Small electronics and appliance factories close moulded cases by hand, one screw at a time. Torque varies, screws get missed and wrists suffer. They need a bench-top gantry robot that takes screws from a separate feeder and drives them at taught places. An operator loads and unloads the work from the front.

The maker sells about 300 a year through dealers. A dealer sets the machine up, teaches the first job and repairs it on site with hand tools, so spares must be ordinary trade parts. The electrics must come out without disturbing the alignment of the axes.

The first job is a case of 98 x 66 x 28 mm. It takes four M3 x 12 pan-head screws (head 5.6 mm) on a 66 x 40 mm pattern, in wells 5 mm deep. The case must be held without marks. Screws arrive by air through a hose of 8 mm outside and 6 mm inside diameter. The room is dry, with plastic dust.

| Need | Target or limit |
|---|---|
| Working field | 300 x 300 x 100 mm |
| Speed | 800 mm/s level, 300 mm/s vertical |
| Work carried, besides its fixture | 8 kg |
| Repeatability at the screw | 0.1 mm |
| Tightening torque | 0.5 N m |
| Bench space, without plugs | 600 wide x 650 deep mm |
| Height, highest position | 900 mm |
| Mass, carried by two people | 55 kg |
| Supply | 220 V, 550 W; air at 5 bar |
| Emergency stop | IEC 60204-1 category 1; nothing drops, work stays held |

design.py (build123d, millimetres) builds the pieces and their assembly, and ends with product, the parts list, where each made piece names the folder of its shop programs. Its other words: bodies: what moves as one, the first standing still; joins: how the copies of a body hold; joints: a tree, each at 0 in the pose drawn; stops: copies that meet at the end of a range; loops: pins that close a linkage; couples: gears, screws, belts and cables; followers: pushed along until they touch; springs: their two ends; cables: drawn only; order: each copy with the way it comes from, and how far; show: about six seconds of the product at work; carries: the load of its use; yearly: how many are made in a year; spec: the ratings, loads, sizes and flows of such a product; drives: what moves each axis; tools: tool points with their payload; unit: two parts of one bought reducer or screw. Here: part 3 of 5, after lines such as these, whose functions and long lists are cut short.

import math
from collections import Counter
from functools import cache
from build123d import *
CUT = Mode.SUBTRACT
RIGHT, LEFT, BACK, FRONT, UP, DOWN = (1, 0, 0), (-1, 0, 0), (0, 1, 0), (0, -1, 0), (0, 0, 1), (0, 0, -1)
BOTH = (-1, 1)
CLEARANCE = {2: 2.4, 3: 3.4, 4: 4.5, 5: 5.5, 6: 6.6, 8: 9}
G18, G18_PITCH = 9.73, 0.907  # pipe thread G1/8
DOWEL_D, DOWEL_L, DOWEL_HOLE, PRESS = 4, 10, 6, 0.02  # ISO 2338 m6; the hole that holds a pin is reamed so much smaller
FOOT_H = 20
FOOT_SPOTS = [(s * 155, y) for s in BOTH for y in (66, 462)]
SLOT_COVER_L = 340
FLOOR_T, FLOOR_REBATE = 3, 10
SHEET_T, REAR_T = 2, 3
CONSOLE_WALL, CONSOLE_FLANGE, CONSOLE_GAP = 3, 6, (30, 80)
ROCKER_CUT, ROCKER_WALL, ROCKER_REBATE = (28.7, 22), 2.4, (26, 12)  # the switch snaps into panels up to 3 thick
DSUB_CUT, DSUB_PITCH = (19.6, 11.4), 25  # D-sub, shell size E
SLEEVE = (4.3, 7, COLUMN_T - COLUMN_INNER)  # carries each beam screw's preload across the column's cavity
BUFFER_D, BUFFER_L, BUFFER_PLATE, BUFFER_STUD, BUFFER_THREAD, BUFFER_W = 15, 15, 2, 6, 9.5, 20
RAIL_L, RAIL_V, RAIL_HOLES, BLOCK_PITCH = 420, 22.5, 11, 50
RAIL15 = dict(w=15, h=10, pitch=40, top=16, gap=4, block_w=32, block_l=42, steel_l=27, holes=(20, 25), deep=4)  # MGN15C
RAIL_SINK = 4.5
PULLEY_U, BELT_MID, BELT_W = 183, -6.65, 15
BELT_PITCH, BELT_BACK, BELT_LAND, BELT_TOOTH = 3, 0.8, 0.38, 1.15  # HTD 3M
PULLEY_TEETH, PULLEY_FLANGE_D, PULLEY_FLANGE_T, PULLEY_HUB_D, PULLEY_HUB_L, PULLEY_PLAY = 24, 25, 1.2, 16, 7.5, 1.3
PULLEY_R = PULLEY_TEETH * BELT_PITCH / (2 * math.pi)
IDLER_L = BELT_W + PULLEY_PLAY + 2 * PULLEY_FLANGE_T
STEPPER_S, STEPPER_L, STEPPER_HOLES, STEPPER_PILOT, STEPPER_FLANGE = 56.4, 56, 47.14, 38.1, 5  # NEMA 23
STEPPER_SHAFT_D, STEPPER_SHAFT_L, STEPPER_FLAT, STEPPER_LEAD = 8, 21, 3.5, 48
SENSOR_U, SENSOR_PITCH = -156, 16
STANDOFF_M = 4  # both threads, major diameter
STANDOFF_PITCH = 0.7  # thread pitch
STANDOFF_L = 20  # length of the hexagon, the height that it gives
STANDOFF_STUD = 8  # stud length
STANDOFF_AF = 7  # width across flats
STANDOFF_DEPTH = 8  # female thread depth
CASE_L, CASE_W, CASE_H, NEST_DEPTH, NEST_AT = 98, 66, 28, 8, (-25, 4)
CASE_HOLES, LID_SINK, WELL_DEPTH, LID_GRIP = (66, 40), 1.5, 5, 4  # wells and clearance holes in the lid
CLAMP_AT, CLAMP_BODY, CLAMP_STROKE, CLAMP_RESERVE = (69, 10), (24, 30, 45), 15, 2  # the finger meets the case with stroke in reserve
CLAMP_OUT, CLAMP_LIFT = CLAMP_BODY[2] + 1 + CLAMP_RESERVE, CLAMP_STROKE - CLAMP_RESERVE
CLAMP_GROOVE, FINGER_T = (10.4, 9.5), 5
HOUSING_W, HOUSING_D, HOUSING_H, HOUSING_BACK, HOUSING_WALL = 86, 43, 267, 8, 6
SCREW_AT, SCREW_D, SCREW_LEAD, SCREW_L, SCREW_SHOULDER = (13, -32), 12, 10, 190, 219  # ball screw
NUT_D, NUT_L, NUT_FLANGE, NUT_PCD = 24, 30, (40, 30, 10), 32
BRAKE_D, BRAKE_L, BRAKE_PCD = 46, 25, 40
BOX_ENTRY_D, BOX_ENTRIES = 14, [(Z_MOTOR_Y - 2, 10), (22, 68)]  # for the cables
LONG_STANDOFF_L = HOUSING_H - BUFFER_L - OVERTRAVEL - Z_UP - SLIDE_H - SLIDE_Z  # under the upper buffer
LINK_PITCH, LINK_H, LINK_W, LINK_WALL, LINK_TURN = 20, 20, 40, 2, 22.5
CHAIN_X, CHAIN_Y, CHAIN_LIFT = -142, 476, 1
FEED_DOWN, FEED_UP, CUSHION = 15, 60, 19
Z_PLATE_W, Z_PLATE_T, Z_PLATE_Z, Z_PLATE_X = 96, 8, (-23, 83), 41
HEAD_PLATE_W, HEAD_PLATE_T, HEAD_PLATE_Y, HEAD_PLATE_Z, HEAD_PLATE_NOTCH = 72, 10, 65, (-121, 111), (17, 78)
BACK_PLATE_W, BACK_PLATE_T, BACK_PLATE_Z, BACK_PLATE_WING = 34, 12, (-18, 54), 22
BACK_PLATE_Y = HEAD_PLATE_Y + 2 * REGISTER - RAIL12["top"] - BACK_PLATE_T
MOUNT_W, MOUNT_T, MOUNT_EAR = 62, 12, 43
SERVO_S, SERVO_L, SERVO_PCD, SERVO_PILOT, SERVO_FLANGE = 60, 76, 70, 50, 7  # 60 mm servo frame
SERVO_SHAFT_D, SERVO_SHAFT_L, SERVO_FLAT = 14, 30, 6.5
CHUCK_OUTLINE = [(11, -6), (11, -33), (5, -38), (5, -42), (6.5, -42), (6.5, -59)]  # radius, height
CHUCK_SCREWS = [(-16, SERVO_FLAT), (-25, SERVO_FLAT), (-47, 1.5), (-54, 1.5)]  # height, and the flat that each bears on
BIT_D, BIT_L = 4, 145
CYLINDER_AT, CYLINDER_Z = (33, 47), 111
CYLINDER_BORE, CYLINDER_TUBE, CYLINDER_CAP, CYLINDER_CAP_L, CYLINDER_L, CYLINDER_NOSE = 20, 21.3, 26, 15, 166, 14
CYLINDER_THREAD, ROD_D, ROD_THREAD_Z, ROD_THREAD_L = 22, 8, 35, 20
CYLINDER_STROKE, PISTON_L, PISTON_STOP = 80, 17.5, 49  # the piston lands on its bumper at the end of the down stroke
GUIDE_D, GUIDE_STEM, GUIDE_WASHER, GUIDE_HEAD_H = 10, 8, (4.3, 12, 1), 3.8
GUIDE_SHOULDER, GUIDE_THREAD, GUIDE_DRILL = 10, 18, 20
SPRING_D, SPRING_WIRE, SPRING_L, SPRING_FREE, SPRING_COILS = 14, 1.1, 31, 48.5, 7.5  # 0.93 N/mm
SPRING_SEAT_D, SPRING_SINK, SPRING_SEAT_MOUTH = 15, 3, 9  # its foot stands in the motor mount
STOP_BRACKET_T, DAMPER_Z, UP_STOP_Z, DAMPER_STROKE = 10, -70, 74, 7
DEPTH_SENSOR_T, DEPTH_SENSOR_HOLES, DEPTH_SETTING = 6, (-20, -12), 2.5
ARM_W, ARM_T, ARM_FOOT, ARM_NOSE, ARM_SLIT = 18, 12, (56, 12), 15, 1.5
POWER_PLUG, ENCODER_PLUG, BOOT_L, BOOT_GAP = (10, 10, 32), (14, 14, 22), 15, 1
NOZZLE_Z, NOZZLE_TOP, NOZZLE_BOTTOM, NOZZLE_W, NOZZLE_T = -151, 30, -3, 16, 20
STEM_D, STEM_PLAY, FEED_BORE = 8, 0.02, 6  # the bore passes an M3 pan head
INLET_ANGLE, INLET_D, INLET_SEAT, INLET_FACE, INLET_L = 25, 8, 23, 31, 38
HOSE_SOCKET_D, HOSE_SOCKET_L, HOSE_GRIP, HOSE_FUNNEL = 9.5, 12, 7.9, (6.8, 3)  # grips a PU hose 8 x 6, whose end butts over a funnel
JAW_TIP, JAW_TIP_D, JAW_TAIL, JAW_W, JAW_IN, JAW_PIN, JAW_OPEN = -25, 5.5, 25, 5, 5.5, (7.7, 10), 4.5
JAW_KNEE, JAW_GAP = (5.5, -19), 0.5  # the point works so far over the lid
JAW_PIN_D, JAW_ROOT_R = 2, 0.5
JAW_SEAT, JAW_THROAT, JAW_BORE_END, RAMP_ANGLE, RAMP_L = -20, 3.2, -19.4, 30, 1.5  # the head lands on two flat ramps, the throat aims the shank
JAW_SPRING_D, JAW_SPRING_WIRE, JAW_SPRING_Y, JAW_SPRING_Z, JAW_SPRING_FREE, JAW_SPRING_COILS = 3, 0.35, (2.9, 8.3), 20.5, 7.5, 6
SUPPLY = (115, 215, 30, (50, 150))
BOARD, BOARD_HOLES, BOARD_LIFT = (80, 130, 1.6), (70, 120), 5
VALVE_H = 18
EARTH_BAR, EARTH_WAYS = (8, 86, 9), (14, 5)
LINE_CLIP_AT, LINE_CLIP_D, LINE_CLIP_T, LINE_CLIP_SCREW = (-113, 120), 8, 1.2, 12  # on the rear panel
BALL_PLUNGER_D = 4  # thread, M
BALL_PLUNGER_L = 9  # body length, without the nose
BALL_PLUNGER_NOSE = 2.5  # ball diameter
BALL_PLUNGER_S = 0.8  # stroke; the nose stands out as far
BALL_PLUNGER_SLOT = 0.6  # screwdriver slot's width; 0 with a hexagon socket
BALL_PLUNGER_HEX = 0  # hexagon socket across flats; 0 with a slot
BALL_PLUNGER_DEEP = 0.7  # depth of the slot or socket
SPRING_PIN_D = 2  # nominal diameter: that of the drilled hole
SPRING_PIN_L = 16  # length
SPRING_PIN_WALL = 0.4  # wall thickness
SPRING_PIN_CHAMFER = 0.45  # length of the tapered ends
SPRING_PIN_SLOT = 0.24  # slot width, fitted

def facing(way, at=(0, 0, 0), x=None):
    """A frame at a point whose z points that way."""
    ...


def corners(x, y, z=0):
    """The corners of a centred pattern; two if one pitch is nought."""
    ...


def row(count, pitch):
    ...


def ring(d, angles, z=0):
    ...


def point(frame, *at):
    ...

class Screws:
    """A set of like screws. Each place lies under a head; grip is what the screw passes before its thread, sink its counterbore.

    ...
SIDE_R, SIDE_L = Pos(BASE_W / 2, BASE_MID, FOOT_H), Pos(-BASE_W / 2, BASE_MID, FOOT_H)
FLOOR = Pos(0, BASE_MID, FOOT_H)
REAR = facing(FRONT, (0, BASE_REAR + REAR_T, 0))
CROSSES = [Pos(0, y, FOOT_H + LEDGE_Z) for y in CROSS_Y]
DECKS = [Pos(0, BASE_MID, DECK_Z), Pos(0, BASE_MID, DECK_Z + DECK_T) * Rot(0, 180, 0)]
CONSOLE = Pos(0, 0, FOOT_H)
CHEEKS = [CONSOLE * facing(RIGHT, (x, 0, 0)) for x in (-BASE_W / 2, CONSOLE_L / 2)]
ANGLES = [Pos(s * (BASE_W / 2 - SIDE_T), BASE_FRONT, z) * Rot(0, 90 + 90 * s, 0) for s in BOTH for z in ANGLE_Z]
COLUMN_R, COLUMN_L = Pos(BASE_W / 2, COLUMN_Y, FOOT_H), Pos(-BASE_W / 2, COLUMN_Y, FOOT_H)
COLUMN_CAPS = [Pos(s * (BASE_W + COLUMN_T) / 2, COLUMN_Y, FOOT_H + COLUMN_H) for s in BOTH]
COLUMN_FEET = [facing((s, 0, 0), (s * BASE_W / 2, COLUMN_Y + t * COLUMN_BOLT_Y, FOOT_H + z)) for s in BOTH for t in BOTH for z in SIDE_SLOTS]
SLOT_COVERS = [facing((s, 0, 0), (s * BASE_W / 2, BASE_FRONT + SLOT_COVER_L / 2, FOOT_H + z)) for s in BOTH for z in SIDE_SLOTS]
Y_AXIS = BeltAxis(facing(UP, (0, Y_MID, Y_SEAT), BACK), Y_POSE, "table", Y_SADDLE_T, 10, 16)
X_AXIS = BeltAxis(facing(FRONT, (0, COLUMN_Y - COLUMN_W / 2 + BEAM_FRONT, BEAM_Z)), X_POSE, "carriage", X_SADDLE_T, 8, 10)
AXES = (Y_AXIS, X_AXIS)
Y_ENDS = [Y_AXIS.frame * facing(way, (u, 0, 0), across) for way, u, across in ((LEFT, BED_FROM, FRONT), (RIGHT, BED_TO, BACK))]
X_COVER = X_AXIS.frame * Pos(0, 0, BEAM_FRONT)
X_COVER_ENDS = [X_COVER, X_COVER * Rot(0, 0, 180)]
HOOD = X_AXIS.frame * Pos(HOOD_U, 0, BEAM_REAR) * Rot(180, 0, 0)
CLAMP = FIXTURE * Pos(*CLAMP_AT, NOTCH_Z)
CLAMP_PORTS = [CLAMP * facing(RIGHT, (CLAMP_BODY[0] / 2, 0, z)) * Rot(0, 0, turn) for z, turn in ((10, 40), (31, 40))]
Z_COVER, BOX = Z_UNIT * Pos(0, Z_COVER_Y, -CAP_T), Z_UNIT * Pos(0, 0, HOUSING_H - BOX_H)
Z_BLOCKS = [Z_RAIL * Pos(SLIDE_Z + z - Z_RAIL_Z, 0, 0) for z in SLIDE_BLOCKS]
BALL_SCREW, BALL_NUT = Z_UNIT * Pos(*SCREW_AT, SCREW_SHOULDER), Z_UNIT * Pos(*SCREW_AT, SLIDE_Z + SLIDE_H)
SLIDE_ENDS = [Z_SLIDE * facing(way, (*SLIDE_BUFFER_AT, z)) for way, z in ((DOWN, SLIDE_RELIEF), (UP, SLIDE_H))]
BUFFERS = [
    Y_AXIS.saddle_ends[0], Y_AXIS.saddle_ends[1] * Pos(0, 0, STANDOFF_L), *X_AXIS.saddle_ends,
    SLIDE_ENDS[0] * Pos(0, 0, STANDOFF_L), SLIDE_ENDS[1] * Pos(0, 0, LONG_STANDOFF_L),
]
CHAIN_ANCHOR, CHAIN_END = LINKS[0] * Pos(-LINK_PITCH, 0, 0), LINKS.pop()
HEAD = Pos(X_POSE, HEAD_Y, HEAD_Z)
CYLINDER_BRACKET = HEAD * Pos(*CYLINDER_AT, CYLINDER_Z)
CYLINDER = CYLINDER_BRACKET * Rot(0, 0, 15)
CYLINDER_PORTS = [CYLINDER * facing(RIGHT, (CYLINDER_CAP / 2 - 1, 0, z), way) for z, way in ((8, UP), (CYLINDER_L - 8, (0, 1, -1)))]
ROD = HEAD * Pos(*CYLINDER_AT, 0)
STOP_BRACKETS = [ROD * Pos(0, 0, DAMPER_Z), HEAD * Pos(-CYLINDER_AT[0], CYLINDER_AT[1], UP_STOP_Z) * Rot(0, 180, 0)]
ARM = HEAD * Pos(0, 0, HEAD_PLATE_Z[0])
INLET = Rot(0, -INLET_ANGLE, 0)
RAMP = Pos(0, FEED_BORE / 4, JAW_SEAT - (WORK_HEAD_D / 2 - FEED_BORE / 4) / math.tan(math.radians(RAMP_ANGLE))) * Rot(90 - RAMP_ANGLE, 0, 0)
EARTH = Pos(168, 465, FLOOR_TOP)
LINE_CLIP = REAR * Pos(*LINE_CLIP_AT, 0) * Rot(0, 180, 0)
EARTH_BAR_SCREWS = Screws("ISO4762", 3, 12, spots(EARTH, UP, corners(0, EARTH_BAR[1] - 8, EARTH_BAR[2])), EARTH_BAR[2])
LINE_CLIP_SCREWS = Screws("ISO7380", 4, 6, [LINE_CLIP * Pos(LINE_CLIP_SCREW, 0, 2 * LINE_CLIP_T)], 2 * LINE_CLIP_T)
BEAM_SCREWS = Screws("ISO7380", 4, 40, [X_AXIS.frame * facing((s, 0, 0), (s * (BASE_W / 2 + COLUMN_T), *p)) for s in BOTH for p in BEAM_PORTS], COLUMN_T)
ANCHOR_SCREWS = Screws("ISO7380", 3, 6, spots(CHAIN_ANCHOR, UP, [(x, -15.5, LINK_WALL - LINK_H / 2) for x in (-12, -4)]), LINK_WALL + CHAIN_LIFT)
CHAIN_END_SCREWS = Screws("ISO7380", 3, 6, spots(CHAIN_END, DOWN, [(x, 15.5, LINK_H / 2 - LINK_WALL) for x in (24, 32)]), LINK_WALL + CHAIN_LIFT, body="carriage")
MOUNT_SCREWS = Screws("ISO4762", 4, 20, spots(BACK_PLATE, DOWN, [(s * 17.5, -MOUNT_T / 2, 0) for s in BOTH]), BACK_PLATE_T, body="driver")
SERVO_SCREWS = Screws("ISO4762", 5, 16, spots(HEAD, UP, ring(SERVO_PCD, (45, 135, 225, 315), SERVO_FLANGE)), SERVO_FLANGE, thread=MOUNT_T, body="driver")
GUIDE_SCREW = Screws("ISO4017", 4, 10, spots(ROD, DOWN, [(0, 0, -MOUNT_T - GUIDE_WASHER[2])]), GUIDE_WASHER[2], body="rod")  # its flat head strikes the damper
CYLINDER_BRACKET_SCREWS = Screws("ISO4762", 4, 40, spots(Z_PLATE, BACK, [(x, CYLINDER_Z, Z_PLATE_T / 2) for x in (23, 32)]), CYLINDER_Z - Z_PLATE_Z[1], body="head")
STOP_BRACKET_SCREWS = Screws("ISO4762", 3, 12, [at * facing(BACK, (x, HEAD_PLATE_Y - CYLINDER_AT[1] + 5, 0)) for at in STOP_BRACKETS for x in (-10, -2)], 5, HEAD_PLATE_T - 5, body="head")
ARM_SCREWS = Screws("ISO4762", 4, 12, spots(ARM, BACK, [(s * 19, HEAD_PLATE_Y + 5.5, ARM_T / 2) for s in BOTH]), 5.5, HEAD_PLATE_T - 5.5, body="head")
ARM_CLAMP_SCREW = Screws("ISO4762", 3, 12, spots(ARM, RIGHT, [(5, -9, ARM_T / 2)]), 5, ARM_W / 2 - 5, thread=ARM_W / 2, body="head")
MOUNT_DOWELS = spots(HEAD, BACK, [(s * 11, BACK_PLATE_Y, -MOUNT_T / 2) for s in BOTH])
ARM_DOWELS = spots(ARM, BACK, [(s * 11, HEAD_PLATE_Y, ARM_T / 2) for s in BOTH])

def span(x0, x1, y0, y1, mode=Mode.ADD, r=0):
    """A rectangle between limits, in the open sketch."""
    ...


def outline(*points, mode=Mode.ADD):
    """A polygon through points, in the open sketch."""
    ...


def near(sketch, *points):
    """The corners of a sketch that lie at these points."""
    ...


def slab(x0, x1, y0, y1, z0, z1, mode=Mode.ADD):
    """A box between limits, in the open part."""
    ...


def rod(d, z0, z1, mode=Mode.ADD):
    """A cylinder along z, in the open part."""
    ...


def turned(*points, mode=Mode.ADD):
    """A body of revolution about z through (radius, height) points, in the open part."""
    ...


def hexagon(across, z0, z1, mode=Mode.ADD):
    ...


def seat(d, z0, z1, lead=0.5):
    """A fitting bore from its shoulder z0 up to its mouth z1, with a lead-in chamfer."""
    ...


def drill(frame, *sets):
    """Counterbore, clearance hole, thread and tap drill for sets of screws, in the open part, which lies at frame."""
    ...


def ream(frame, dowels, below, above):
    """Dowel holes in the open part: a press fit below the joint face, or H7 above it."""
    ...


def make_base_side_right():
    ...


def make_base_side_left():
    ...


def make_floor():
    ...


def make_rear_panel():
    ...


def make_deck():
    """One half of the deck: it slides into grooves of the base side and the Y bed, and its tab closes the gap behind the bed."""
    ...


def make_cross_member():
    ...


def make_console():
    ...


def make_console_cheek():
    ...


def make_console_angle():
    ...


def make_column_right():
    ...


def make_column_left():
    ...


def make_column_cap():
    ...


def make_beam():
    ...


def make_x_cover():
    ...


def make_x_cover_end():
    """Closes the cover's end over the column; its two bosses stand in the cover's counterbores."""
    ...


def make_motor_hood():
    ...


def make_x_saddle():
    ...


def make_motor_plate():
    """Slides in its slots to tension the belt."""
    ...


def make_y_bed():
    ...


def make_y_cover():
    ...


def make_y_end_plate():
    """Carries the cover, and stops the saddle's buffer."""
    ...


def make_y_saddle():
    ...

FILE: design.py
def make_motor_mount():
    half, notch, ear = MOUNT_W / 2, BACK_PLATE_WING + 3.5, CYLINDER_AT[1]
    with BuildPart() as mount:
        with BuildSketch() as face:
            span(-half, half, -half, BACK_PLATE_Y)
            span(-MOUNT_EAR, MOUNT_EAR, ear - 12, ear + 9)
            span(-notch, notch, BACK_PLATE_Y, ear + 9, CUT)
            fillet(near(face, *[(s * x, y) for s in BOTH for x, y in ((notch, BACK_PLATE_Y), (half, ear - 12), (half, -half))]), 3.5)
            with Locations(CYLINDER_AT):
                Circle(GUIDE_STEM / 2 + 0.25, mode=CUT)
        extrude(amount=-MOUNT_T)
        seat(SERVO_PILOT, -4, 0)
        rod(25, -MOUNT_T, 0, CUT)
        with Locations(CYLINDER_AT):  # the guide rod's shoulder sinks in
            rod(GUIDE_D + 0.5, GUIDE_SHOULDER - CUSHION, 0, CUT)
        with BuildSketch():  # the spring's seat, open toward the notch
            with Locations(CYLINDER_AT):
                Circle(SPRING_SEAT_D / 2)
            span(BACK_PLATE_WING, CYLINDER_AT[0], ear - SPRING_SEAT_MOUTH / 2, ear + SPRING_SEAT_MOUTH / 2)
        extrude(amount=-SPRING_SINK, mode=CUT)
        drill(HEAD, SERVO_SCREWS, MOUNT_SCREWS)
        ream(HEAD, MOUNT_DOWELS, DOWEL_HOLE, 0)
    return mount.part


def make_cylinder_bracket():
    """Stands on the Z plate's top edge; the cylinder's nose goes through its arm."""
    leg, foot = HEAD_PLATE_Y + HEAD_PLATE_T - CYLINDER_AT[1], Z_PLATE_Z[1] - CYLINDER_Z
    with BuildPart() as bracket:
        with BuildSketch(Plane.YZ):
            outline((-15, 0), (-15, -8), (17, -8), (17, -13), (leg, -13), (leg, foot), (leg + Z_PLATE_T, foot), (leg + Z_PLATE_T, 0))
        extrude(amount=15, both=True)
        seat(CYLINDER_THREAD + 0.2, -8, 0)
        drill(CYLINDER_BRACKET, CYLINDER_BRACKET_SCREWS)
    return bracket.part


def make_stop_bracket():
    with BuildPart() as bracket:
        with BuildSketch() as face:
            span(-14, 9, -9, HEAD_PLATE_Y - CYLINDER_AT[1])
            fillet(near(face, (9, -9)), 8)
            Circle(10 / 2, mode=CUT)  # M10 x 1
        extrude(amount=STOP_BRACKET_T / 2, both=True)
        drill(STOP_BRACKETS[0], STOP_BRACKET_SCREWS)
    return bracket.part


def make_guide_rod():
    """Screws onto the piston rod and guides the spring; the motor mount floats between its shoulder and the washer under its stem."""
    r, stem = GUIDE_D / 2, GUIDE_STEM / 2
    with BuildPart() as guide:
        turned((0, -MOUNT_T), (stem - 0.3, -MOUNT_T), (stem, 0.3 - MOUNT_T), (stem, GUIDE_SHOULDER), (r, GUIDE_SHOULDER), (r, SPRING_L - 0.3), (r - 0.3, SPRING_L), (0, SPRING_L))
        drill(ROD, GUIDE_SCREW)
        rod(ROD_D, SPRING_L - GUIDE_THREAD, SPRING_L, CUT)  # M8
        rod(6.8, SPRING_L - GUIDE_DRILL, SPRING_L, CUT)
    return guide.part


def make_driver_spring():
    return make_ring(SPRING_D - 2 * SPRING_WIRE, SPRING_D, SPRING_L + SPRING_SINK)


def make_chuck():
    with BuildPart() as chuck:
        turned((0, CHUCK_OUTLINE[0][1]), *CHUCK_OUTLINE, (0, CHUCK_OUTLINE[-1][1]))
        seat(SERVO_SHAFT_D, -SERVO_SHAFT_L - 0.5, CHUCK_OUTLINE[0][1])
        rod(BIT_D, CHUCK_OUTLINE[-1][1], 0, CUT)
        with Locations(*[facing(LEFT, (0, 0, z)) for z, _ in CHUCK_SCREWS]):
            rod(4, 0, 12, CUT)  # M4
    return chuck.part


def make_nozzle_arm():
    foot = HEAD_PLATE_Y - ARM_FOOT[1]
    with BuildPart() as arm:
        with BuildSketch() as face:
            span(-ARM_W / 2, ARM_W / 2, -ARM_NOSE, foot)
            span(-ARM_FOOT[0] / 2, ARM_FOOT[0] / 2, foot, HEAD_PLATE_Y)
            fillet(near(face, *[(s * ARM_W / 2, foot) for s in BOTH]), 4.5)
            fillet(near(face, *[(s * ARM_FOOT[0] / 2, foot) for s in BOTH]), 3)
            fillet(face.vertices().group_by(Axis.Y)[0], 1)
        extrude(amount=ARM_T)
        rod(STEM_D, 0, ARM_T, CUT)
        slab(-ARM_SLIT / 2, ARM_SLIT / 2, -ARM_NOSE, 0, 0, ARM_T, CUT)
        drill(ARM, ARM_SCREWS, ARM_CLAMP_SCREW)
        ream(ARM, ARM_DOWELS, DOWEL_HOLE, 0)
    return arm.part


def make_nozzle_body():
    """The bit's guide and the slanted inlet meet in it; the jaws hang in its two slots."""
    half, a = NOZZLE_W / 2, math.radians(INLET_ANGLE)
    brow = point(INLET, -6.5, 0, INLET_FACE)[::2]
    crease = (NOZZLE_TOP * math.cos(a) - INLET_FACE) / math.sin(a)
    with BuildPart() as body:
        with BuildSketch(Plane.XZ):
            outline((half, NOZZLE_BOTTOM), (half, NOZZLE_TOP), (crease, NOZZLE_TOP), tuple(brow), (-half, NOZZLE_BOTTOM))
        extrude(amount=NOZZLE_T / 2, both=True)
        rod(STEM_D - STEM_PLAY, NOZZLE_TOP, NOZZLE_TOP + ARM_T)
        for s in BOTH:
            slab(-JAW_W / 2 - 0.1, JAW_W / 2 + 0.1, s * JAW_IN, s * NOZZLE_T, NOZZLE_BOTTOM, NOZZLE_TOP, CUT)
            with BuildSketch(Plane.XZ.offset(-s * 4.2)):  # room for the jaw's tail to swing
                span(-JAW_W / 2 - 0.1, JAW_W / 2 + 0.1, 3, NOZZLE_TOP + 5, r=2.2)
            extrude(amount=-s * 2, mode=CUT)
            with Locations(facing((0, s, 0), (0, 0, JAW_SPRING_Z))):
                rod(JAW_SPRING_D + 0.3, JAW_SPRING_Y[0], JAW_IN, CUT)
            with Locations(facing(RIGHT, (0, s * JAW_PIN[0], JAW_PIN[1]))):
                rod(JAW_PIN_D, -NOZZLE_W, half, CUT)
        rod(BIT_D + 0.2, 0, NOZZLE_TOP + ARM_T, CUT)
        turned((0, NOZZLE_BOTTOM), (FEED_BORE / 2, NOZZLE_BOTTOM), (FEED_BORE / 2, 2), (0, 3.1), mode=CUT)
        with Locations(INLET):
            rod(FEED_BORE, 0, INLET_SEAT, CUT)
            rod(INLET_D + 0.1, INLET_SEAT, INLET_SEAT + INLET_L, CUT)
    return body.part


def make_inlet_tube():
    """Bonded into the hardened body with retaining compound. The feed hose sticks in its socket, so that no edge faces the flying screw."""
    floor, r, socket, grip = INLET_L - HOSE_SOCKET_L, INLET_D / 2, HOSE_SOCKET_D / 2, HOSE_GRIP / 2
    with BuildPart() as tube:
        turned((FEED_BORE / 2, 0), (r - 0.3, 0), (r, 0.3), (r, floor - 3), (socket, floor - 2), (socket, INLET_L), (grip + 0.3, INLET_L), (grip, INLET_L - 0.6),
               (grip, floor), (HOSE_FUNNEL[0] / 2, floor), (FEED_BORE / 2, floor - HOSE_FUNNEL[1]))
    return tube.part


def make_jaw():
    """Half a cone, which closes on the screw's shank, with a tail that a spring presses outward; head and bit wedge it open."""
    r, shoulder = NOZZLE_T / 2, NOZZLE_BOTTOM - 0.5
    with BuildPart() as jaw:
        turned((0, JAW_TIP), (JAW_TIP_D / 2, JAW_TIP), JAW_KNEE, (r, shoulder - 1.5), (r, JAW_TAIL), (0, JAW_TAIL))
        rod(JAW_THROAT, JAW_TIP, JAW_TAIL, CUT)
        turned((0, JAW_BORE_END - 0.3 * FEED_BORE), (FEED_BORE / 2, JAW_BORE_END), (FEED_BORE / 2, JAW_TAIL), (0, JAW_TAIL), mode=CUT)
        with BuildSketch(Plane(RAMP)), Locations((0, RAMP_L / 2)):
            SlotCenterToCenter(RAMP_L, FEED_BORE, rotation=90)
        extrude(amount=FEED_BORE, mode=CUT)
        slab(-r, r, -r, 0.1, JAW_TIP, JAW_TAIL, CUT)
        for plane, face, far in ((Plane.YZ, JAW_IN, -r), (Plane.XZ, JAW_W / 2, 2 * r), (Plane.XZ, -JAW_W / 2, -2 * r)):
            with BuildSketch(plane):
                span(face, far, shoulder, JAW_TAIL + 1, r=JAW_ROOT_R)
            extrude(amount=2 * r, both=True, mode=CUT)
        with Locations(facing(RIGHT, (0, *JAW_PIN))):
            rod(JAW_PIN_D + 0.2, -r, r, CUT)
        with Locations(facing(BACK, (0, 0, JAW_SPRING_Z))):
            rod(JAW_SPRING_D + 0.3, 0, JAW_SPRING_Y[1], CUT)
    return jaw.part


def make_jaw_spring():
    return make_ring(JAW_SPRING_D - 2 * JAW_SPRING_WIRE, JAW_SPRING_D, JAW_SPRING_Y[1] - JAW_SPRING_Y[0])


def make_interface_board():
    with BuildPart() as board:
        with BuildSketch():
            Rectangle(*BOARD[:2])
            with GridLocations(*BOARD_HOLES, 2, 2):
                Circle(3.2 / 2, mode=CUT)
        extrude(amount=BOARD[2])
    return board.part


# ---------------------------------------------------------------- bought parts


def make_ring(bore, outside, length):
    with BuildPart() as piece:
        rod(outside, 0, length)
        rod(bore, 0, length, CUT)
    return piece.part


@cache
def make_screw(standard, d, length):
    r, tip = d / 2, 0.12 * d
    shank = [(0, -length), (r - tip, -length), (r, tip - length), (r, 0)]
    with BuildPart() as screw:
        if standard == "ISO4762":
            head, key = {2: (1.9, 1.5), 3: (2.75, 2.5), 4: (3.5, 3), 5: (4.25, 4), 6: (5, 5)}[d]
            turned(*shank, (head, 0), (head, 0.9 * d), (0.9 * head, d), (0, d))
            hexagon(key, 0.45 * d, d, CUT)
        elif standard == "ISO7380":
            turned(*shank, (0.95 * d, 0), (0.95 * d, 0.1 * d), (0.75 * d, 0.35 * d), (0.42 * d, 0.55 * d), (0, 0.55 * d))
            hexagon(0.5 * d + 0.5, 0.2 * d, 0.55 * d, CUT)
        elif standard == "ISO7045":
            turned(*shank, (2.8, 0), (2.8, 1.1), (2.4, 1.9), (1.6, 2.4), (0, 2.4))
            slab(-1.5, 1.5, -0.3, 0.3, 1, 2.4, CUT)
            slab(-0.3, 0.3, -1.5, 1.5, 1, 2.4, CUT)
        elif standard == "ISO4017":
            turned(*shank, (0, 0))
            hexagon(7, 0, 2.8)
        else:
            turned(*shank, (0, 0))
            hexagon(r, -r, 0, CUT)
    return screw.part


def make_nut(d, across, height):
    with BuildPart() as nut:
        hexagon(across, 0, height)
        turned((d / 2, 0), (across / 2, 0), (0.6 * across, 0.06 * across), (0.6 * across, height - 0.06 * across), (across / 2, height), (d / 2, height), mode=Mode.INTERSECT)
    return nut.part


def make_pin(d, length):
    with BuildPart() as pin:
        rod(d, 0, length)
        chamfer(pin.edges().filter_by(GeomType.CIRCLE), d / 10)
    return pin.part


def make_spring_pin_pin():
    with BuildPart() as pin:
        with Locations((0, 0, -SPRING_PIN_L / 2)):
            Cylinder(SPRING_PIN_D / 2, SPRING_PIN_L)
            chamfer(pin.edges().filter_by(GeomType.CIRCLE), SPRING_PIN_CHAMFER, 0.5 * SPRING_PIN_WALL)
            Cylinder(SPRING_PIN_D / 2 - SPRING_PIN_WALL, SPRING_PIN_L, mode=Mode.SUBTRACT)
        with Locations((0, -SPRING_PIN_D / 2, -SPRING_PIN_L / 2)):
            Box(SPRING_PIN_SLOT, SPRING_PIN_D, SPRING_PIN_L, mode=Mode.SUBTRACT)
    return pin.part


def make_slot_cover():
    with BuildPart() as strip:
        with BuildSketch(Plane.YZ):
            outline((0, -0.3), (3.1, -0.3), (3.1, -3), (3.5, -3), (2.7, -5), (2.3, -5), (2.3, -1.1), (0, -1.1))
            mirror(about=Plane.YZ)
        extrude(amount=SLOT_COVER_L / 2, both=True)
    return strip.part


def make_buffer():
    with BuildPart() as buffer:
        rod(BUFFER_D, BUFFER_PLATE, BUFFER_L)
        fillet(buffer.edges().group_by(Axis.Z)[-1], 1)
    return buffer.part


def make_buffer_stud():
    with BuildPart() as stud:
        rod(BUFFER_D, 0, BUFFER_PLATE)
        rod(4, -BUFFER_STUD, 0)
    return stud.part


def make_standoff(length):
    up, down = (Align.CENTER, Align.CENTER, Align.MIN), (Align.CENTER, Align.CENTER, Align.MAX)
    with BuildPart() as standoff:
        Cylinder(0.59 * STANDOFF_AF, length, align=up)
        chamfer(standoff.edges().filter_by(GeomType.CIRCLE), 0.08 * STANDOFF_AF)  # turned ends, which cut the hexagon's corners
        with BuildSketch():
            RegularPolygon(STANDOFF_AF / 2, 6, major_radius=False, rotation=30)
        extrude(amount=length, mode=Mode.INTERSECT)
        with Locations((0, 0, length)):
            Cylinder(STANDOFF_M / 2, STANDOFF_DEPTH, align=down, mode=Mode.SUBTRACT)  # female thread, at its major diameter
        Cylinder(STANDOFF_M / 2 - 0.65 * STANDOFF_PITCH, 1.5 * STANDOFF_PITCH, align=down)  # undercut
        with Locations((0, 0, -1.5 * STANDOFF_PITCH)):
            Cylinder(STANDOFF_M / 2, STANDOFF_STUD - 1.5 * STANDOFF_PITCH, align=down)  # stud
        chamfer(standoff.edges().group_by(Axis.Z)[0], 0.6 * STANDOFF_PITCH)
    return standoff.part


def make_ball_plunger_body():
    r = BALL_PLUNGER_NOSE / 2
    lip = 0.12 * r
    mouth = math.sqrt(r * r - max(0, r - BALL_PLUNGER_S - lip) ** 2) + 0.02
    with BuildPart() as body:
        with Locations((0, 0, -BALL_PLUNGER_L / 2)):
            Cylinder(BALL_PLUNGER_D / 2, BALL_PLUNGER_L)
        chamfer(body.edges().filter_by(GeomType.CIRCLE), 0.08 * BALL_PLUNGER_D)
        with Locations((0, 0, -lip / 2)):
            Cylinder(mouth, lip, mode=Mode.SUBTRACT)  # rolled in, keeps the ball
        with Locations((0, 0, -lip - 0.3 * BALL_PLUNGER_L)):
            Cylinder(r + 0.05, 0.6 * BALL_PLUNGER_L, mode=Mode.SUBTRACT)  # room for the spring
        if BALL_PLUNGER_SLOT:
            with Locations((0, 0, BALL_PLUNGER_DEEP / 2 - BALL_PLUNGER_L)):
                Box(2 * BALL_PLUNGER_D, BALL_PLUNGER_SLOT, BALL_PLUNGER_DEEP, mode=Mode.SUBTRACT)
        else:
            with BuildSketch(Plane.XY.offset(-BALL_PLUNGER_L)):
                RegularPolygon(BALL_PLUNGER_HEX / 2, 6, major_radius=False)
            extrude(amount=BALL_PLUNGER_DEEP, mode=Mode.SUBTRACT)
    return body.part


def make_ball_plunger_ball():
    with BuildPart() as ball:
        with Locations((0, 0, BALL_PLUNGER_S - BALL_PLUNGER_NOSE / 2)):
            Sphere(BALL_PLUNGER_NOSE / 2)
    return ball.part


def make_slot_nut():
    with BuildPart() as nut:
        with BuildSketch(Plane.YZ):
            outline((-5.3, 0), (-5.3, -3.2), (-3.5, -5), (3.5, -5), (5.3, -3.2), (5.3, 0))
            span(-2.95, 2.95, 0, 0.9)
        extrude(amount=8.5, both=True)
        rod(6, -5, 1, CUT)
    return nut.part


def make_foot():
    with BuildPart() as foot:
        turned((0, -FOOT_H), (11.5, -FOOT_H), (12.8, 1.5 - FOOT_H), (15, 0), (14, 0), (14, -2), (0, -2))
    return foot.part


def make_foot_stud():
    with BuildPart() as stud:
        turned((0, -2), (14, -2), (14, 0), (4, 0), (4, 19.2), (3.2, 20), (0, 20))
    return stud.part


def rail_section(size, play):
    w, h = size["w"] / 2 + play, size["h"]
    with BuildSketch(Plane.YZ) as section:
        outline((0, 0), (w, 0), (w, 0.45 * h), (w - 0.12 * h, 0.58 * h), (w - 0.12 * h, 0.68 * h), (w, 0.8 * h), (w, h + play), (0, h + play))
        mirror(about=Plane.YZ)
    return section.sketch


def make_rail(size, length, holes):
    with BuildPart() as rail:
        extrude(rail_section(size, 0), amount=length / 2, both=True)
        with Locations(*[(u, 0, size["h"]) for u in row(holes, size["pitch"])]):
            CounterBoreHole(3.5 / 2, 6 / 2, RAIL_SINK)
    return rail.part


def make_rail_block(size):
    w, steel, ends = size["block_w"] / 2, size["steel_l"] / 2, size["block_l"] / 2
    with BuildPart() as block:
        slab(-steel, steel, -w, w, size["gap"], size["top"])
        slab(-ends, ends, 0.5 - w, w - 0.5, size["gap"], size["top"] - 0.5)  # end caps and wipers
        extrude(rail_section(size, 0.05), amount=ends, both=True, mode=CUT)
        with Locations(*corners(*size["holes"], size["top"])):
            rod(3, -size["deep"], 0, CUT)
    return block.part


def make_stepper():
    half = STEPPER_S / 2
    with BuildPart() as motor:
        slab(-half, half, -half, half, -STEPPER_L, 0)
        chamfer(motor.edges().filter_by(Axis.Z), 2)
        with BuildSketch(Plane.XY.offset(-STEPPER_FLANGE)):
            with GridLocations(STEPPER_S, STEPPER_S, 2, 2):
                RectangleRounded(19, 19, 4.8)
        extrude(amount=-STEPPER_L, mode=CUT)
        rod(STEPPER_PILOT, 0, 1.6)
        rod(STEPPER_SHAFT_D + 0.1, 4 - STEPPER_L, 2, CUT)
        with Locations(*corners(STEPPER_HOLES, STEPPER_HOLES)):
            rod(5.1, -STEPPER_FLANGE, 0, CUT)
        slab(-6, 6, -half - 3, -half, -STEPPER_LEAD - 4, 4 - STEPPER_LEAD)  # lead socket
    return motor.part


def make_stepper_shaft():
    with BuildPart() as shaft:
        rod(STEPPER_SHAFT_D, 4.1 - STEPPER_L, STEPPER_SHAFT_L)
        chamfer(shaft.edges().group_by(Axis.Z)[-1], 0.4)
        slab(-4, 4, STEPPER_FLAT, 5, STEPPER_SHAFT_L - 18, STEPPER_SHAFT_L, CUT)
    return shaft.part


def toothed_wheel(low, belt_w):
    """An HTD 3M wheel between two flanges, in the open part."""
    face, r = belt_w + PULLEY_PLAY, PULLEY_R - BELT_LAND
    with BuildSketch(Plane.XY.offset(low + PULLEY_FLANGE_T)) as teeth:
        Circle(r)
        with PolarLocations(r - 0.3, PULLEY_TEETH):
            Circle(0.98, mode=CUT)
    extrude(teeth.sketch, amount=face)
    for z in (low, low + PULLEY_FLANGE_T + face):
        rod(PULLEY_FLANGE_D, z, z + PULLEY_FLANGE_T)


def make_pulley(belt_w, hub, holes):
    with BuildPart() as pulley:
        toothed_wheel(hub, belt_w)
        if hub:
            rod(PULLEY_HUB_D, 0, hub)
        Hole(STEPPER_SHAFT_D / 2)
        with Locations(*holes):
            rod(4, 0, PULLEY_HUB_D, CUT)
    return pulley.part


def make_idler():
    with BuildPart() as idler:
        toothed_wheel(0, BELT_W)
        rod(11, 0, IDLER_L, CUT)
        for z in (0, IDLER_L - 4):
            rod(12.99, z, z + 4, CUT)  # seats 13 N7 of the 695 bearings
    return idler.part


def make_belt(centres, width):
    """A belt round two like pulleys, with the teeth of its straight runs."""
    land = PULLEY_R - BELT_LAND
    free = int((centres / 2 - 7) / BELT_PITCH)
    with BuildPart() as belt:
        with BuildSketch():
            SlotCenterToCenter(centres, 2 * (PULLEY_R + BELT_BACK))
            with BuildLine():
                for s in BOTH:
                    teeth = [(k * BELT_PITCH + u, s * (land - h)) for k in range(-free, free) for u, h in ((-0.95, 0), (-0.5, BELT_TOOTH), (0.5, BELT_TOOTH), (0.95, 0))]
                    Polyline((-centres / 2, s * land), *teeth, (centres / 2, s * land))
                    CenterArc((s * centres / 2, 0), land, -90 * s, 180)
            make_face(mode=CUT)
        extrude(amount=width / 2, both=True)
    return belt.part


def make_home_sensor():
    with BuildPart() as sensor:
        slab(-11, 11, -6.5, 6.5, 0, 2)
        slab(-3, 3, -6.5, 6.5, 2, 12)
        slab(-3, 3, -2.5, 2.5, 4, 12, CUT)
        with Locations(*corners(SENSOR_PITCH, 0)):
            Hole(3.2 / 2)
    return sensor.part


def make_ball_screw():
    """From its upper shoulder: thread and brake journal below; bearing journal, M10 x 1 and drive end above."""
    with BuildPart() as screw:
        rod(SCREW_D, -SCREW_L, 0)
        rod(6, -SCREW_SHOULDER, -SCREW_L)
        rod(6.005, -SCREW_SHOULDER - 5, -SCREW_SHOULDER)  # 6 k5
        rod(10, 0, 26)
        rod(STEPPER_SHAFT_D, 26, 46)
        chamfer(screw.edges().group_by(Axis.Z)[0] + screw.edges().group_by(Axis.Z)[-1], 0.4)
        slab(-4, 4, -5, -STEPPER_FLAT, 27, 46, CUT)
        with Locations((0, 0, -SCREW_SHOULDER)):
            add(make_brake_key(), mode=CUT)
    return screw.part


def make_brake_key():
    with BuildPart() as key:  # DIN 6885 A 2 x 2 x 8, as it lies in a 6 mm shaft
        with BuildSketch(Plane.YZ.offset(1.8)):
            with Locations((0, 7)):
                SlotOverall(8, 2, rotation=90)
        extrude(amount=2)
    return key.part


def make_ball_nut():
    d, flats, t = NUT_FLANGE
    with BuildPart() as nut:
        rod(d, 0, t)
        slab(-flats / 2, flats / 2, -d, d, 0, t, Mode.INTERSECT)
        rod(NUT_D - 0.02, -NUT_L, 0)
        chamfer(nut.edges().group_by(Axis.Z)[0], 0.8)
        Hole(SCREW_D / 2 + 0.1)
        with Locations(*ring(NUT_PCD, (45, 135, 225, 315))):
            rod(CLEARANCE[4], 0, t, CUT)
    return nut.part


def make_lock_nut():
    with BuildPart() as nut:
        rod(14.5, 0, 3)
        hexagon(16, 3, 9)
        Hole(10 / 2)
    return nut.part


def make_brake():
    with BuildPart() as brake:
        rod(BRAKE_D, 0, BRAKE_L)
        rod(34, 2.9, 7.1, CUT)
        Hole(11.5 / 2)
        with Locations(*ring(BRAKE_PCD, (90, 210, 330))):
            Hole(3.2 / 2)
    return brake.part


def make_brake_rotor():
    with BuildPart() as rotor:
        rod(33, 3, 7)
        rod(10.5, 3, 11)
        Hole(6.02 / 2)
        slab(0, 4, -1, 1, 3, 11, CUT)
    return rotor.part


def make_chain_link(tongue=0):
    """A closed link with two eyes at x = 0 and two pins a pitch on; an end bracket has a tongue behind (-1) or ahead (1)."""
    r, w = LINK_H / 2, LINK_W / 2
    with BuildPart() as link:
        for own, other, y in ((0, LINK_PITCH, w), (LINK_PITCH, 0, w - LINK_WALL - 0.2)):
            with BuildSketch(Plane.XZ.offset(-y)):
                span(own, (own + 3 * other) / 4, -r, r)
                with Locations((own, 0)):
                    Circle(r)
                with Locations((other, 0)):
                    Circle(r + 0.2, mode=CUT)
            extrude(amount=LINK_WALL)
        with Locations(facing(BACK)):
            rod(6.2, w - LINK_WALL, w, CUT)
        with Locations(facing(BACK, (LINK_PITCH, 0, 0))):
            rod(6, w - LINK_WALL - 1, w)
        for s, gap in ((-1, 0.4), (1, 2.4)):
            slab(gap, LINK_PITCH - gap, 0, w - 2 * LINK_WALL - 0.4, s * r, s * (r - LINK_WALL))
            slab(7, LINK_PITCH - 7, 0, w, s * r, s * (r - LINK_WALL))
        mirror(about=Plane.XZ)
        if tongue:
            middle = LINK_PITCH / 2
            slab(middle, middle + tongue * 27, -w, w, tongue * (r + CHAIN_LIFT), tongue * (r - LINK_WALL))
            slab(middle + tongue * 10, middle + tongue * 27, -w, w, tongue * (r - LINK_WALL), -tongue * r, CUT)
            drill(*((CHAIN_END, CHAIN_END_SCREWS) if tongue > 0 else (CHAIN_ANCHOR, ANCHOR_SCREWS)))
    return link.part


def make_servo():
    half = SERVO_S / 2
    with BuildPart() as motor:
        slab(-half, half, -half, half, 0, SERVO_L)
        chamfer(motor.edges().filter_by(Axis.Z), 2.5)
        with BuildSketch(Plane.XY.offset(SERVO_FLANGE)):
            with GridLocations(SERVO_S, SERVO_S, 2, 2):
                RectangleRounded(20.5, 20.5, 5)
        extrude(amount=SERVO_L, mode=CUT)
        for z in (14, 44):  # seams of the front shield and the encoder cap
            with BuildSketch(Plane.XY.offset(z)):
                Rectangle(SERVO_S, SERVO_S)
                Rectangle(SERVO_S - 1, SERVO_S - 1, mode=CUT)
            extrude(amount=0.6, mode=CUT)
        slab(-18, -2, -half - 9, -half, 52, 68)  # outlets of the encoder and power leads
        slab(2, 18, -half - 9, -half, 26, 42)
        rod(SERVO_PILOT - 0.02, -3, 0)
        rod(SERVO_SHAFT_D + 0.1, -3, 60, CUT)
        with Locations(*ring(SERVO_PCD, (45, 135, 225, 315))):
            rod(CLEARANCE[5], 0, SERVO_FLANGE, CUT)
    return motor.part


def make_servo_shaft():
    with BuildPart() as shaft:
        rod(SERVO_SHAFT_D, -SERVO_SHAFT_L, 59.9)
        chamfer(shaft.edges().group_by(Axis.Z)[0], 0.4)
        slab(-8, -SERVO_FLAT, -7, 7, -SERVO_SHAFT_L, -8, CUT)
    return shaft.part


def make_plug(size):
    """A keyed plug in its socket, with the latch."""
    x, y, z = (side / 2 for side in size)
    with BuildPart() as plug:
        slab(-x, x, -y, y, -z, z)
        slab(-x - 0.8, x + 0.8, -y - 0.8, y + 0.8, -6, 4)
        fillet(plug.edges().filter_by(Axis.Z), 1)
        slab(x, x + 3, -2, 2, -4, 9)
    return plug.part


def make_plug_boot(size):
    """The black sleeve on a cable that gathers its cores just behind the plug."""
    mouth = size[2] / 2 + BOOT_GAP
    with BuildPart() as boot:
        with BuildSketch(Plane.XY.offset(mouth)):
            RectangleRounded(*size[:2], 3)
        with BuildSketch(Plane.XY.offset(mouth + BOOT_L)):
            RectangleRounded(8, 8, 3.5)
        loft()
        rod(6, mouth, mouth + BOOT_L, CUT)
    return boot.part


def make_bit():
    with BuildPart() as bit:
        turned((0, -BIT_L), (0.5, -BIT_L), (BIT_D / 2 - 0.01, 3 - BIT_L), (BIT_D / 2 - 0.01, 0), (0, 0))
        slab(-BIT_D, -CHUCK_SCREWS[2][1], -2, 2, -27, -14, CUT)
        with PolarLocations(0, 4):  # Phillips point
            slab(0.35, 3, 0.35, 3, -BIT_L, 4 - BIT_L, CUT)
    return bit.part


def make_cylinder():
    """From the shoulder of its nose, rod down."""
    flat = CYLINDER_CAP / 2 - 1
    with BuildPart() as cylinder:
        for z in (0, CYLINDER_L - CYLINDER_CAP_L):
            rod(CYLINDER_CAP, z, z + CYLINDER_CAP_L)
        rod(CYLINDER_TUBE, 0, CYLINDER_L)
        rod(CYLINDER_THREAD, -CYLINDER_NOSE, 0)
        rod(CYLINDER_THREAD, CYLINDER_L, CYLINDER_L + 20)
        chamfer(cylinder.edges().group_by(Axis.Z)[0] + cylinder.edges().group_by(Axis.Z)[-1], 0.9)
        for s in BOTH:
            slab(-12, 12, s * 8, s * 12, CYLINDER_L, CYLINDER_L + 20, CUT)
            slab(s * flat, s * 15, -15, 15, 0, CYLINDER_L, CUT)
        with Locations(facing(BACK, (0, 0, CYLINDER_L + 11))):
            Hole(8 / 2)
        with Locations((0, 0, CYLINDER_CAP_L + 4), (0, 0, CYLINDER_L - CYLINDER_CAP_L - 4)):  # the tube is rolled into its caps
            Torus(CYLINDER_TUBE / 2 + 1, 1.5, mode=CUT)
        rod(CYLINDER_BORE, PISTON_STOP, PISTON_STOP + PISTON_L + CYLINDER_STROKE, CUT)
        rod(ROD_D + 0.1, -CYLINDER_NOSE, PISTON_STOP, CUT)
        with Locations(*[CYLINDER.inverse() * at for at in CYLINDER_PORTS]):
            rod(G18, -6, 0, CUT)
    return cylinder.part


def make_piston_rod():
    piston = CYLINDER_Z + PISTON_STOP + FEED_DOWN + PISTON_L
    with BuildPart() as piston_rod:
        rod(ROD_D, ROD_THREAD_Z - ROD_THREAD_L, piston)
        chamfer(piston_rod.edges().group_by(Axis.Z)[0], 0.7)
        rod(CYLINDER_BORE - 0.1, piston - PISTON_L, piston)
    return piston_rod.part


def make_cylinder_switch():
    with BuildPart() as switch:
        rod(CYLINDER_TUBE + 0.6, -3, 3)  # stainless band
        slab(-3, 3, 0, CYLINDER_TUBE / 2 + 5, -11, 11)
        Hole(CYLINDER_TUBE / 2)
    return switch.part


def make_throttle(thread, d, length):
    """A one-way flow control elbow: stud down, needle knob up, tube socket along x."""
    with BuildPart() as throttle:
        rod(thread, -4, 0)
        hexagon(d - 1, 0, 3)
        rod(d, 3, 0.65 * length)
        rod(0.35 * d, 0, length)
        rod(0.65 * d, length - 3, length)
        with Locations(facing(RIGHT, (0, 0, 0.4 * length))):
            rod(9, 0, 15)
            rod(7.5, 15, 17)
            rod(4, 9, 17, CUT)
    return throttle.part


def make_damper():
    with BuildPart() as damper:
        rod(10, -44, 0)  # M10 x 1
        rod(8, -49, -44)
        rod(3.1, -20, 0, CUT)
    return damper.part


def make_damper_plunger():
    with BuildPart() as plunger:
        rod(3, -10, DAMPER_STROKE)
        rod(8.5, DAMPER_STROKE, 2 * DAMPER_STROKE)
    return plunger.part


def make_stop_bolt():
    with BuildPart() as bolt:
        rod(8, 0, 4)  # urethane nose
        rod(10, 4, 42)  # M10 x 1
        hexagon(5, 37, 42, CUT)
    return bolt.part


def make_depth_sensor():
    """From its sensing spot; the slot sets the switching height."""
    low, high = DEPTH_SENSOR_HOLES
    with BuildPart() as sensor:
        slab(-5, 5, low - 8, 5, 0, DEPTH_SENSOR_T)
        for width, floor in ((3.2, 0), (6, 3)):
            with BuildSketch(Plane.XY.offset(floor)), Locations((0, (low + high) / 2)):
                SlotCenterToCenter(high - low + 2 * DEPTH_SETTING, width, rotation=90)
            extrude(amount=DEPTH_SENSOR_T, mode=CUT)
    return sensor.part

def make_clamp_cylinder():
    x, y, h = CLAMP_BODY[0] / 2, CLAMP_BODY[1] / 2, CLAMP_BODY[2]
    with BuildPart() as cylinder:
        slab(-x, x, -y, y, 0, h)
        chamfer(cylinder.edges().filter_by(Axis.Z), 1.5)
        with Locations(*[(CLAMP_GROOVE[0], s * CLAMP_GROOVE[1]) for s in BOTH]):
            rod(4, 0, h, CUT)  # sensor grooves
        with Locations(*corners(9, 0)):
            rod(6.1, 10, h, CUT)
        with Locations(*corners(0, 22)):
            rod(4, 0, 9, CUT)
        with Locations(*[CLAMP.inverse() * at for at in CLAMP_PORTS]):
            rod(5, -4.5, 0, CUT)
    return cylinder.part


def make_clamp_switch():
    with BuildPart() as switch:
        rod(4, 18, 40)
    return switch.part


def make_clamp_rods():
    """Piston rod, guide rod and their end block."""
    low = CLAMP_OUT
    with BuildPart() as rods:
        with Locations(*corners(9, 0)):
            rod(6, 10 + CLAMP_RESERVE, low + 5)
        slab(-10, 10, 0, 8, low, low + 5)
        slab(-10, 3, 0, 8, low, low + 28)
        slab(-10, 10, -4, 0, low, low + 5, CUT)
        with Locations(*[facing(BACK, (-4, 0, low + z)) for z in (8, 22)]):
            rod(4, 0, 8, CUT)
    return rods.part


def make_case():
    with BuildPart() as case:
        with BuildSketch():
            RectangleRounded(CASE_L, CASE_W, 6)
        extrude(amount=CASE_H)
        fillet(case.edges().group_by(Axis.Z)[-1], 1)
        with BuildSketch(Plane.XY.offset(CASE_H)):
            RectangleRounded(CASE_L - 8, CASE_W - 8, 3)
        extrude(amount=-LID_SINK, mode=CUT)
        slab(-25, 25, -CASE_W / 2, 1.5 - CASE_W / 2, 11, 21, CUT)
        floor = CASE_H - LID_SINK - WELL_DEPTH
        with Locations(*corners(*CASE_HOLES)):
            rod(6.5, floor, CASE_H, CUT)
            seat(CLEARANCE[3], floor - LID_GRIP, floor)
            seat(2.5, 2, floor - LID_GRIP, 0.3)
    return case.part


def make_button(d):
    with BuildPart() as button:
        turned((0, -24), (d / 2 - 1, -24), (d / 2 - 1, -15), (d / 2, -15), (d / 2, 0), (d / 2 + 1, 0), (d / 2 + 1, 0.8), (d / 2 - 1.5, 2), (d / 2 - 1.5, 1), (d / 2 - 2, 1), (d / 2 - 2, 2.3), (0, 2.3))
    return button.part


def make_stop_body():
    with BuildPart() as body:
        turned((0, -10), (8, -10), (8, 0), (10.5, 0), (10.5, 5), (9, 8), (0, 8))
        slab(-5.5, 5.5, -5.5, 5.5, -28, -10)
        rod(10.1, -2, 8, CUT)
    return body.part


def make_stop_head():
    with BuildPart() as head:
        turned((0, 2), (5, 2), (5, 12), (12.5, 12), (12.5, 18), (10.5, 21), (6, 22.5), (0, 23))
    return head.part


def make_buzzer():
    with BuildPart() as buzzer:
        turned((0, -24), (8, -24), (8, 0), (9.5, 0), (9.5, 4), (8.5, 4), (8.5, 8), (7, 9), (0, 9))
        with PolarLocations(4, 6):
            rod(1.5, 8, 9, CUT)
    return buzzer.part


def make_rocker_housing():
    x, y = ROCKER_CUT[0] / 2, ROCKER_CUT[1] / 2
    with BuildPart() as housing:
        slab(-15.5, 15.5, -12.5, 12.5, 0, 2.2)
        slab(0.15 - x, x - 0.15, 0.15 - y, y - 0.15, -17, 0)
        fillet(housing.edges().filter_by(Axis.Z), 0.5)
        with BuildSketch(Plane.XZ):  # snap wedges
            outline((x - 0.2, -ROCKER_WALL), (x + 0.5, -ROCKER_WALL), (x - 0.2, -11))
            mirror(about=Plane.YZ)
        extrude(amount=5, both=True)
        slab(-12, 12, -9, 9, -5, 2.2, CUT)
    return housing.part


def make_rocker():
    with BuildPart() as rocker:
        with BuildSketch(Plane.XZ):
            outline((-11.8, -5), (11.8, -5), (11.8, 6), (0, 2.8), (-11.8, 2.6))
        extrude(amount=8.8, both=True)
    return rocker.part


def d_shape(length, width):
    """The outline of a D-sub shell."""
    with BuildSketch() as shape:
        Trapezoid(length, width, 80, rotation=180)
        fillet(shape.vertices(), 2)
    return shape.sketch


def make_pendant_socket():
    with BuildPart() as socket:
        with BuildSketch():
            RectangleRounded(31, 12.5, 1.5)
            with GridLocations(DSUB_PITCH, 0, 2, 1):
                Circle(3.2 / 2, mode=CUT)
        extrude(amount=1)
        extrude(d_shape(19.2, 10.8), amount=-9)
    return socket.part


def make_pendant_insert():
    with BuildPart() as insert:
        extrude(Pos(0, 0, 1) * d_shape(17, 8), amount=6)
        with Locations(*[(x, 1.42) for x in row(5, 2.77)], *[(x, -1.42) for x in row(4, 2.77)]):
            rod(1.1, 3, 7, CUT)
    return insert.part


def make_electric_unit(size):
    """A drive, controller, relay or filter: a case on a base plate, with its terminals along +x."""
    x, y, h, (pitch_x, pitch_y) = size[0] / 2, size[1] / 2, size[2], size[3]
    with BuildPart() as unit:
        slab(-x, x, -y, y, 0, 3)
        slab(-x, x - 10, 8 - y, y - 8, 3, h)
        slab(x - 10, x, 12 - y, y - 12, 3, 17)
        with Locations(*[(x - 5, v) for v in row(int((size[1] - 26) / 10), 10)]):
            slab(-3, 3, -4, 4, 16, 17, CUT)
        with Locations(*[(-5, v) for v in row(int(size[1] / 20), 12)]):
            slab(10 - x, x - 10, -1.5, 1.5, h - 1, h, CUT)  # vents
        with Locations(*corners(pitch_x, pitch_y)):
            Hole(CLEARANCE[3] / 2)
    return unit.part


def make_supply():
    x, y, h = SUPPLY[0] / 2, SUPPLY[1] / 2, SUPPLY[2]
    with BuildPart() as supply:
        slab(-x, x, -y, y, 0, h)
        slab(-x, x, y - 17, y, 16, h, CUT)
        with Locations(*[(u, y - 8) for u in row(10, 9.5)]):
            slab(-0.6, 0.6, -7, 7, 16, 22)  # barriers between the terminals
        with Locations((0, -50)):
            rod(58, h - 1, h, CUT)
        with Locations(*corners(*SUPPLY[3])):
            rod(4, 0, 4.5, CUT)
    return supply.part


def make_valve_block():
    """Two 5/2 valves on their sides, with push-in fittings and silencers, and the manifold that feeds both."""
    with BuildPart() as block:
        with Locations(*[(0, 0, k * VALVE_H) for k in range(2)]):
            slab(-35, 42, -13.5, 13.5, 0, VALVE_H)
            slab(42, 68, -11, 11, 1, VALVE_H - 1)
            with Locations(*[facing(way, (x, 0, VALVE_H / 2)) for way in (BACK, FRONT) for x in row(2, 15)], facing(LEFT, (-21.5, 0, VALVE_H / 2))):
                rod(11, 13.5, 21)
        slab(-55.5, -42.5, -7, 7, 2, 34)
        with Locations((-49, 0)):
            rod(11, 34, 42)
        with Locations((-8, -9), (8, -9)):
            Hole(3.3 / 2)
    return block.part


def make_thrust_regulator():
    with BuildPart() as regulator:
        slab(-10, 10, -10, 10, -29, -REAR_T)
        rod(16, -REAR_T, 6)  # M16 x 1
        rod(13, 6, 19)  # knob
        rod(9, -35, -29)  # inlet
        with Locations(facing(RIGHT, (0, 0, -20))):
            rod(9, 0, 18)  # outlet
    return regulator.part


def make_regulator():
    with BuildPart() as regulator:
        slab(-23, 23, 4, 16, 0, 3)
        slab(-14, 14, -12, 12, 3, 31)
        with Locations(facing(BACK, (0, 0, 17))):
            rod(20, 12, 26)  # knob
            rod(24, -62, -12)  # bowl
            rod(8, -72, -62)  # drain
        with Locations(facing(RIGHT, (0, -2, 24))):
            rod(12, 0, 24)  # inlet
        rod(12, -10, 3)  # outlet
        with Locations((-19, 10), (19, 10)):
            rod(CLEARANCE[3], 0, 3, CUT)
    return regulator.part


def make_fan():
    with BuildPart() as fan:
        with BuildSketch():
            RectangleRounded(60, 60, 4)
            Circle(57 / 2, mode=CUT)
            with GridLocations(50, 50, 2, 2):
                Circle(CLEARANCE[3] / 2, mode=CUT)
        extrude(amount=15)
        rod(28, 0, 14)
        slab(-29, 29, -1.5, 1.5, 0, 2)
        with PolarLocations(20, 7), Locations(Pos(0, 0, 8.5) * Rot(35, 0, 0)):
            Box(15, 12, 1)
    return fan.part


def make_mains_inlet():
    with BuildPart() as inlet:
        slab(-15.5, 15.5, -18, 18, 0, 3)
        slab(-25, 25, -5, 5, 0, 3)
        slab(-13.5, 13.5, -15.8, 15.8, -24, 0)
        fillet(inlet.edges().filter_by(Axis.Z), 2)
        slab(-12, 12, -3, 13, -14, 3, CUT)
        slab(-11, 11, -14, -7, 2, 3, CUT)  # fuse drawer
        with Locations((-7, 3), (7, 3), (0, 7)):
            slab(-1, 1, -2, 2, -14, 0)
        with Locations(*corners(40, 0)):
            Hole(CLEARANCE[3] / 2)
    return inlet.part


def make_feeder_socket():
    with BuildPart() as socket:
        rod(16, -10, 9.5)
        rod(19, -REAR_T - 2.5, -REAR_T)
        rod(13.2, 1, 9.5, CUT)
        with PolarLocations(3.8, 5):
            rod(1.5, 1, 8)
    return socket.part


def make_grommet(hole, bore, panel):
    with BuildPart() as grommet:
        rod(hole, -panel, 0)
        rod(hole + 4, 0, 2)
        rod(hole + 1.6, -panel - 1.5, -panel)
        Hole(bore / 2)
    return grommet.part


def make_saddle_clip():
    with BuildPart() as clip:
        slab(-19, 19, -5, 5, 0, 2)
        slab(-11, 11, -5, 5, 0, 21)
        slab(-9, 9, -5, 5, 0, 19, CUT)
        with Locations(*corners(30, 0)):
            Hole(CLEARANCE[3] / 2)
    return clip.part


def make_line_clip():
    """A P-clip, drawn shut."""
    r = LINE_CLIP_D / 2 + LINE_CLIP_T
    with BuildPart() as clip:
        with BuildSketch(Plane.XZ):
            span(0, LINE_CLIP_SCREW + 5, 0, 2 * LINE_CLIP_T)
            with Locations((0, r)):
                Circle(r)
                Circle(LINE_CLIP_D / 2, mode=CUT)
        extrude(amount=5, both=True)
        drill(LINE_CLIP, LINE_CLIP_SCREWS)
    return clip.part


def make_earth_bar():
    x, y, h = EARTH_BAR[0] / 2, EARTH_BAR[1] / 2, EARTH_BAR[2]
    with BuildPart() as bar:
        slab(-x, x, -y, y, 0, h)
        with Locations(*[(0, v) for v in row(*EARTH_WAYS)]):
            rod(3.5, h - 1, h, CUT)
        drill(EARTH, EARTH_BAR_SCREWS)
    return bar.part


def make_earth_lug():
    with BuildPart() as lug:
        rod(7, 0, 1)
        slab(-2, 2, -8, 0, 0, 1)
        slab(-2, 2, -16, -8, 0, 4)
        Hole(3.2 / 2)
    return lug.part


# ---------------------------------------------------------------- assembly


def at(places, piece):
    return [place * piece for place in places]


def screws(piece):
    return [place * make_screw(s.standard, s.d, s.length) for s in Screws.sets if s.piece == piece for place in s.places]


BEHIND_PANEL = Pos(0, 0, -CONSOLE_WALL - 3)
FEET = [Pos(*p, FOOT_H) for p in FOOT_SPOTS]
Z_BEARINGS = [BALL_SCREW, BALL_SCREW * Pos(0, 0, 8)]
IDLER_BEARINGS = Y_AXIS.bearings + X_AXIS.bearings
BOX_GROMMETS = [BOX * facing(LEFT, (-HOUSING_W / 2, y, z)) for y, z in BOX_ENTRIES]
STOP_NUTS = [STOP_BRACKETS[0] * Pos(0, 0, STOP_BRACKET_T / 2), *[b * Pos(0, 0, -STOP_BRACKET_T / 2 - 3) for b in STOP_BRACKETS]]

if __name__ == "__main__":
    assembly = Compound(children=[
        FLOOR * make_floor(),  # Floor-1
        SIDE_R * make_base_side_right(),  # Base side right-1
        SIDE_L * make_base_side_left(),  # Base side left-1
        REAR * make_rear_panel(),  # Rear panel-1
        *at(DECKS, make_deck()),  # Deck
        *at(CROSSES, make_cross_member()),  # Cross member
        CONSOLE * make_console(),  # Console-1
        *at(CHEEKS, make_console_cheek()),  # Console cheek
        *at(ANGLES, make_console_angle()),  # Console angle
        *at(FEET, make_foot()),  # Foot
        *at(FEET, make_foot_stud()),  # Foot stud
        *at([f * Pos(0, 0, FLOOR_T) for f in FEET], make_nut(8, 13, 6.8)),  # Nut M8
        COLUMN_R * make_column_right(),  # Column right-1
        COLUMN_L * make_column_left(),  # Column left-1
        *at(COLUMN_CAPS, make_column_cap()),  # Column cap
        *at([f * Pos(0, 0, -3) for f in COLUMN_FEET], make_slot_nut()),  # Slot nut
        *at(SLOT_COVERS, make_slot_cover()),  # Slot cover
        *at([p * Pos(0, 0, -SLEEVE[2]) for p in BEAM_SCREWS.places], make_ring(*SLEEVE)),  # Column sleeve
        X_AXIS.frame * make_beam(),  # Beam-1
        X_COVER * make_x_cover(),  # X cover-1
        *at(X_COVER_ENDS, make_x_cover_end()),  # X cover end
        HOOD * make_motor_hood(),  # Motor hood-1
        X_AXIS.saddle * make_x_saddle(),  # X saddle-1
        Y_AXIS.frame * make_y_bed(),  # Y bed-1
        Y_AXIS.frame * make_y_cover(),  # Y cover-1
        *at(Y_ENDS, make_y_end_plate()),  # Y end plate
        Y_AXIS.saddle * make_y_saddle(),  # Y saddle-1
        *at(Y_AXIS.rails + X_AXIS.rails, make_rail(RAIL15, RAIL_L, RAIL_HOLES)),  # Long rail
        *at(Y_AXIS.blocks + X_AXIS.blocks + Z_BLOCKS, make_rail_block(RAIL15)),  # Rail block
        *at(BUFFERS, make_buffer()),  # Buffer
        *at(BUFFERS, make_buffer_stud()),  # Buffer stud
        *at([Y_AXIS.saddle_ends[1], SLIDE_ENDS[0]], make_standoff(STANDOFF_L)),  # Buffer standoff
        SLIDE_ENDS[1] * make_standoff(LONG_STANDOFF_L),  # Long standoff-1
        *at([a.motor_plate for a in AXES], make_motor_plate()),  # Motor plate
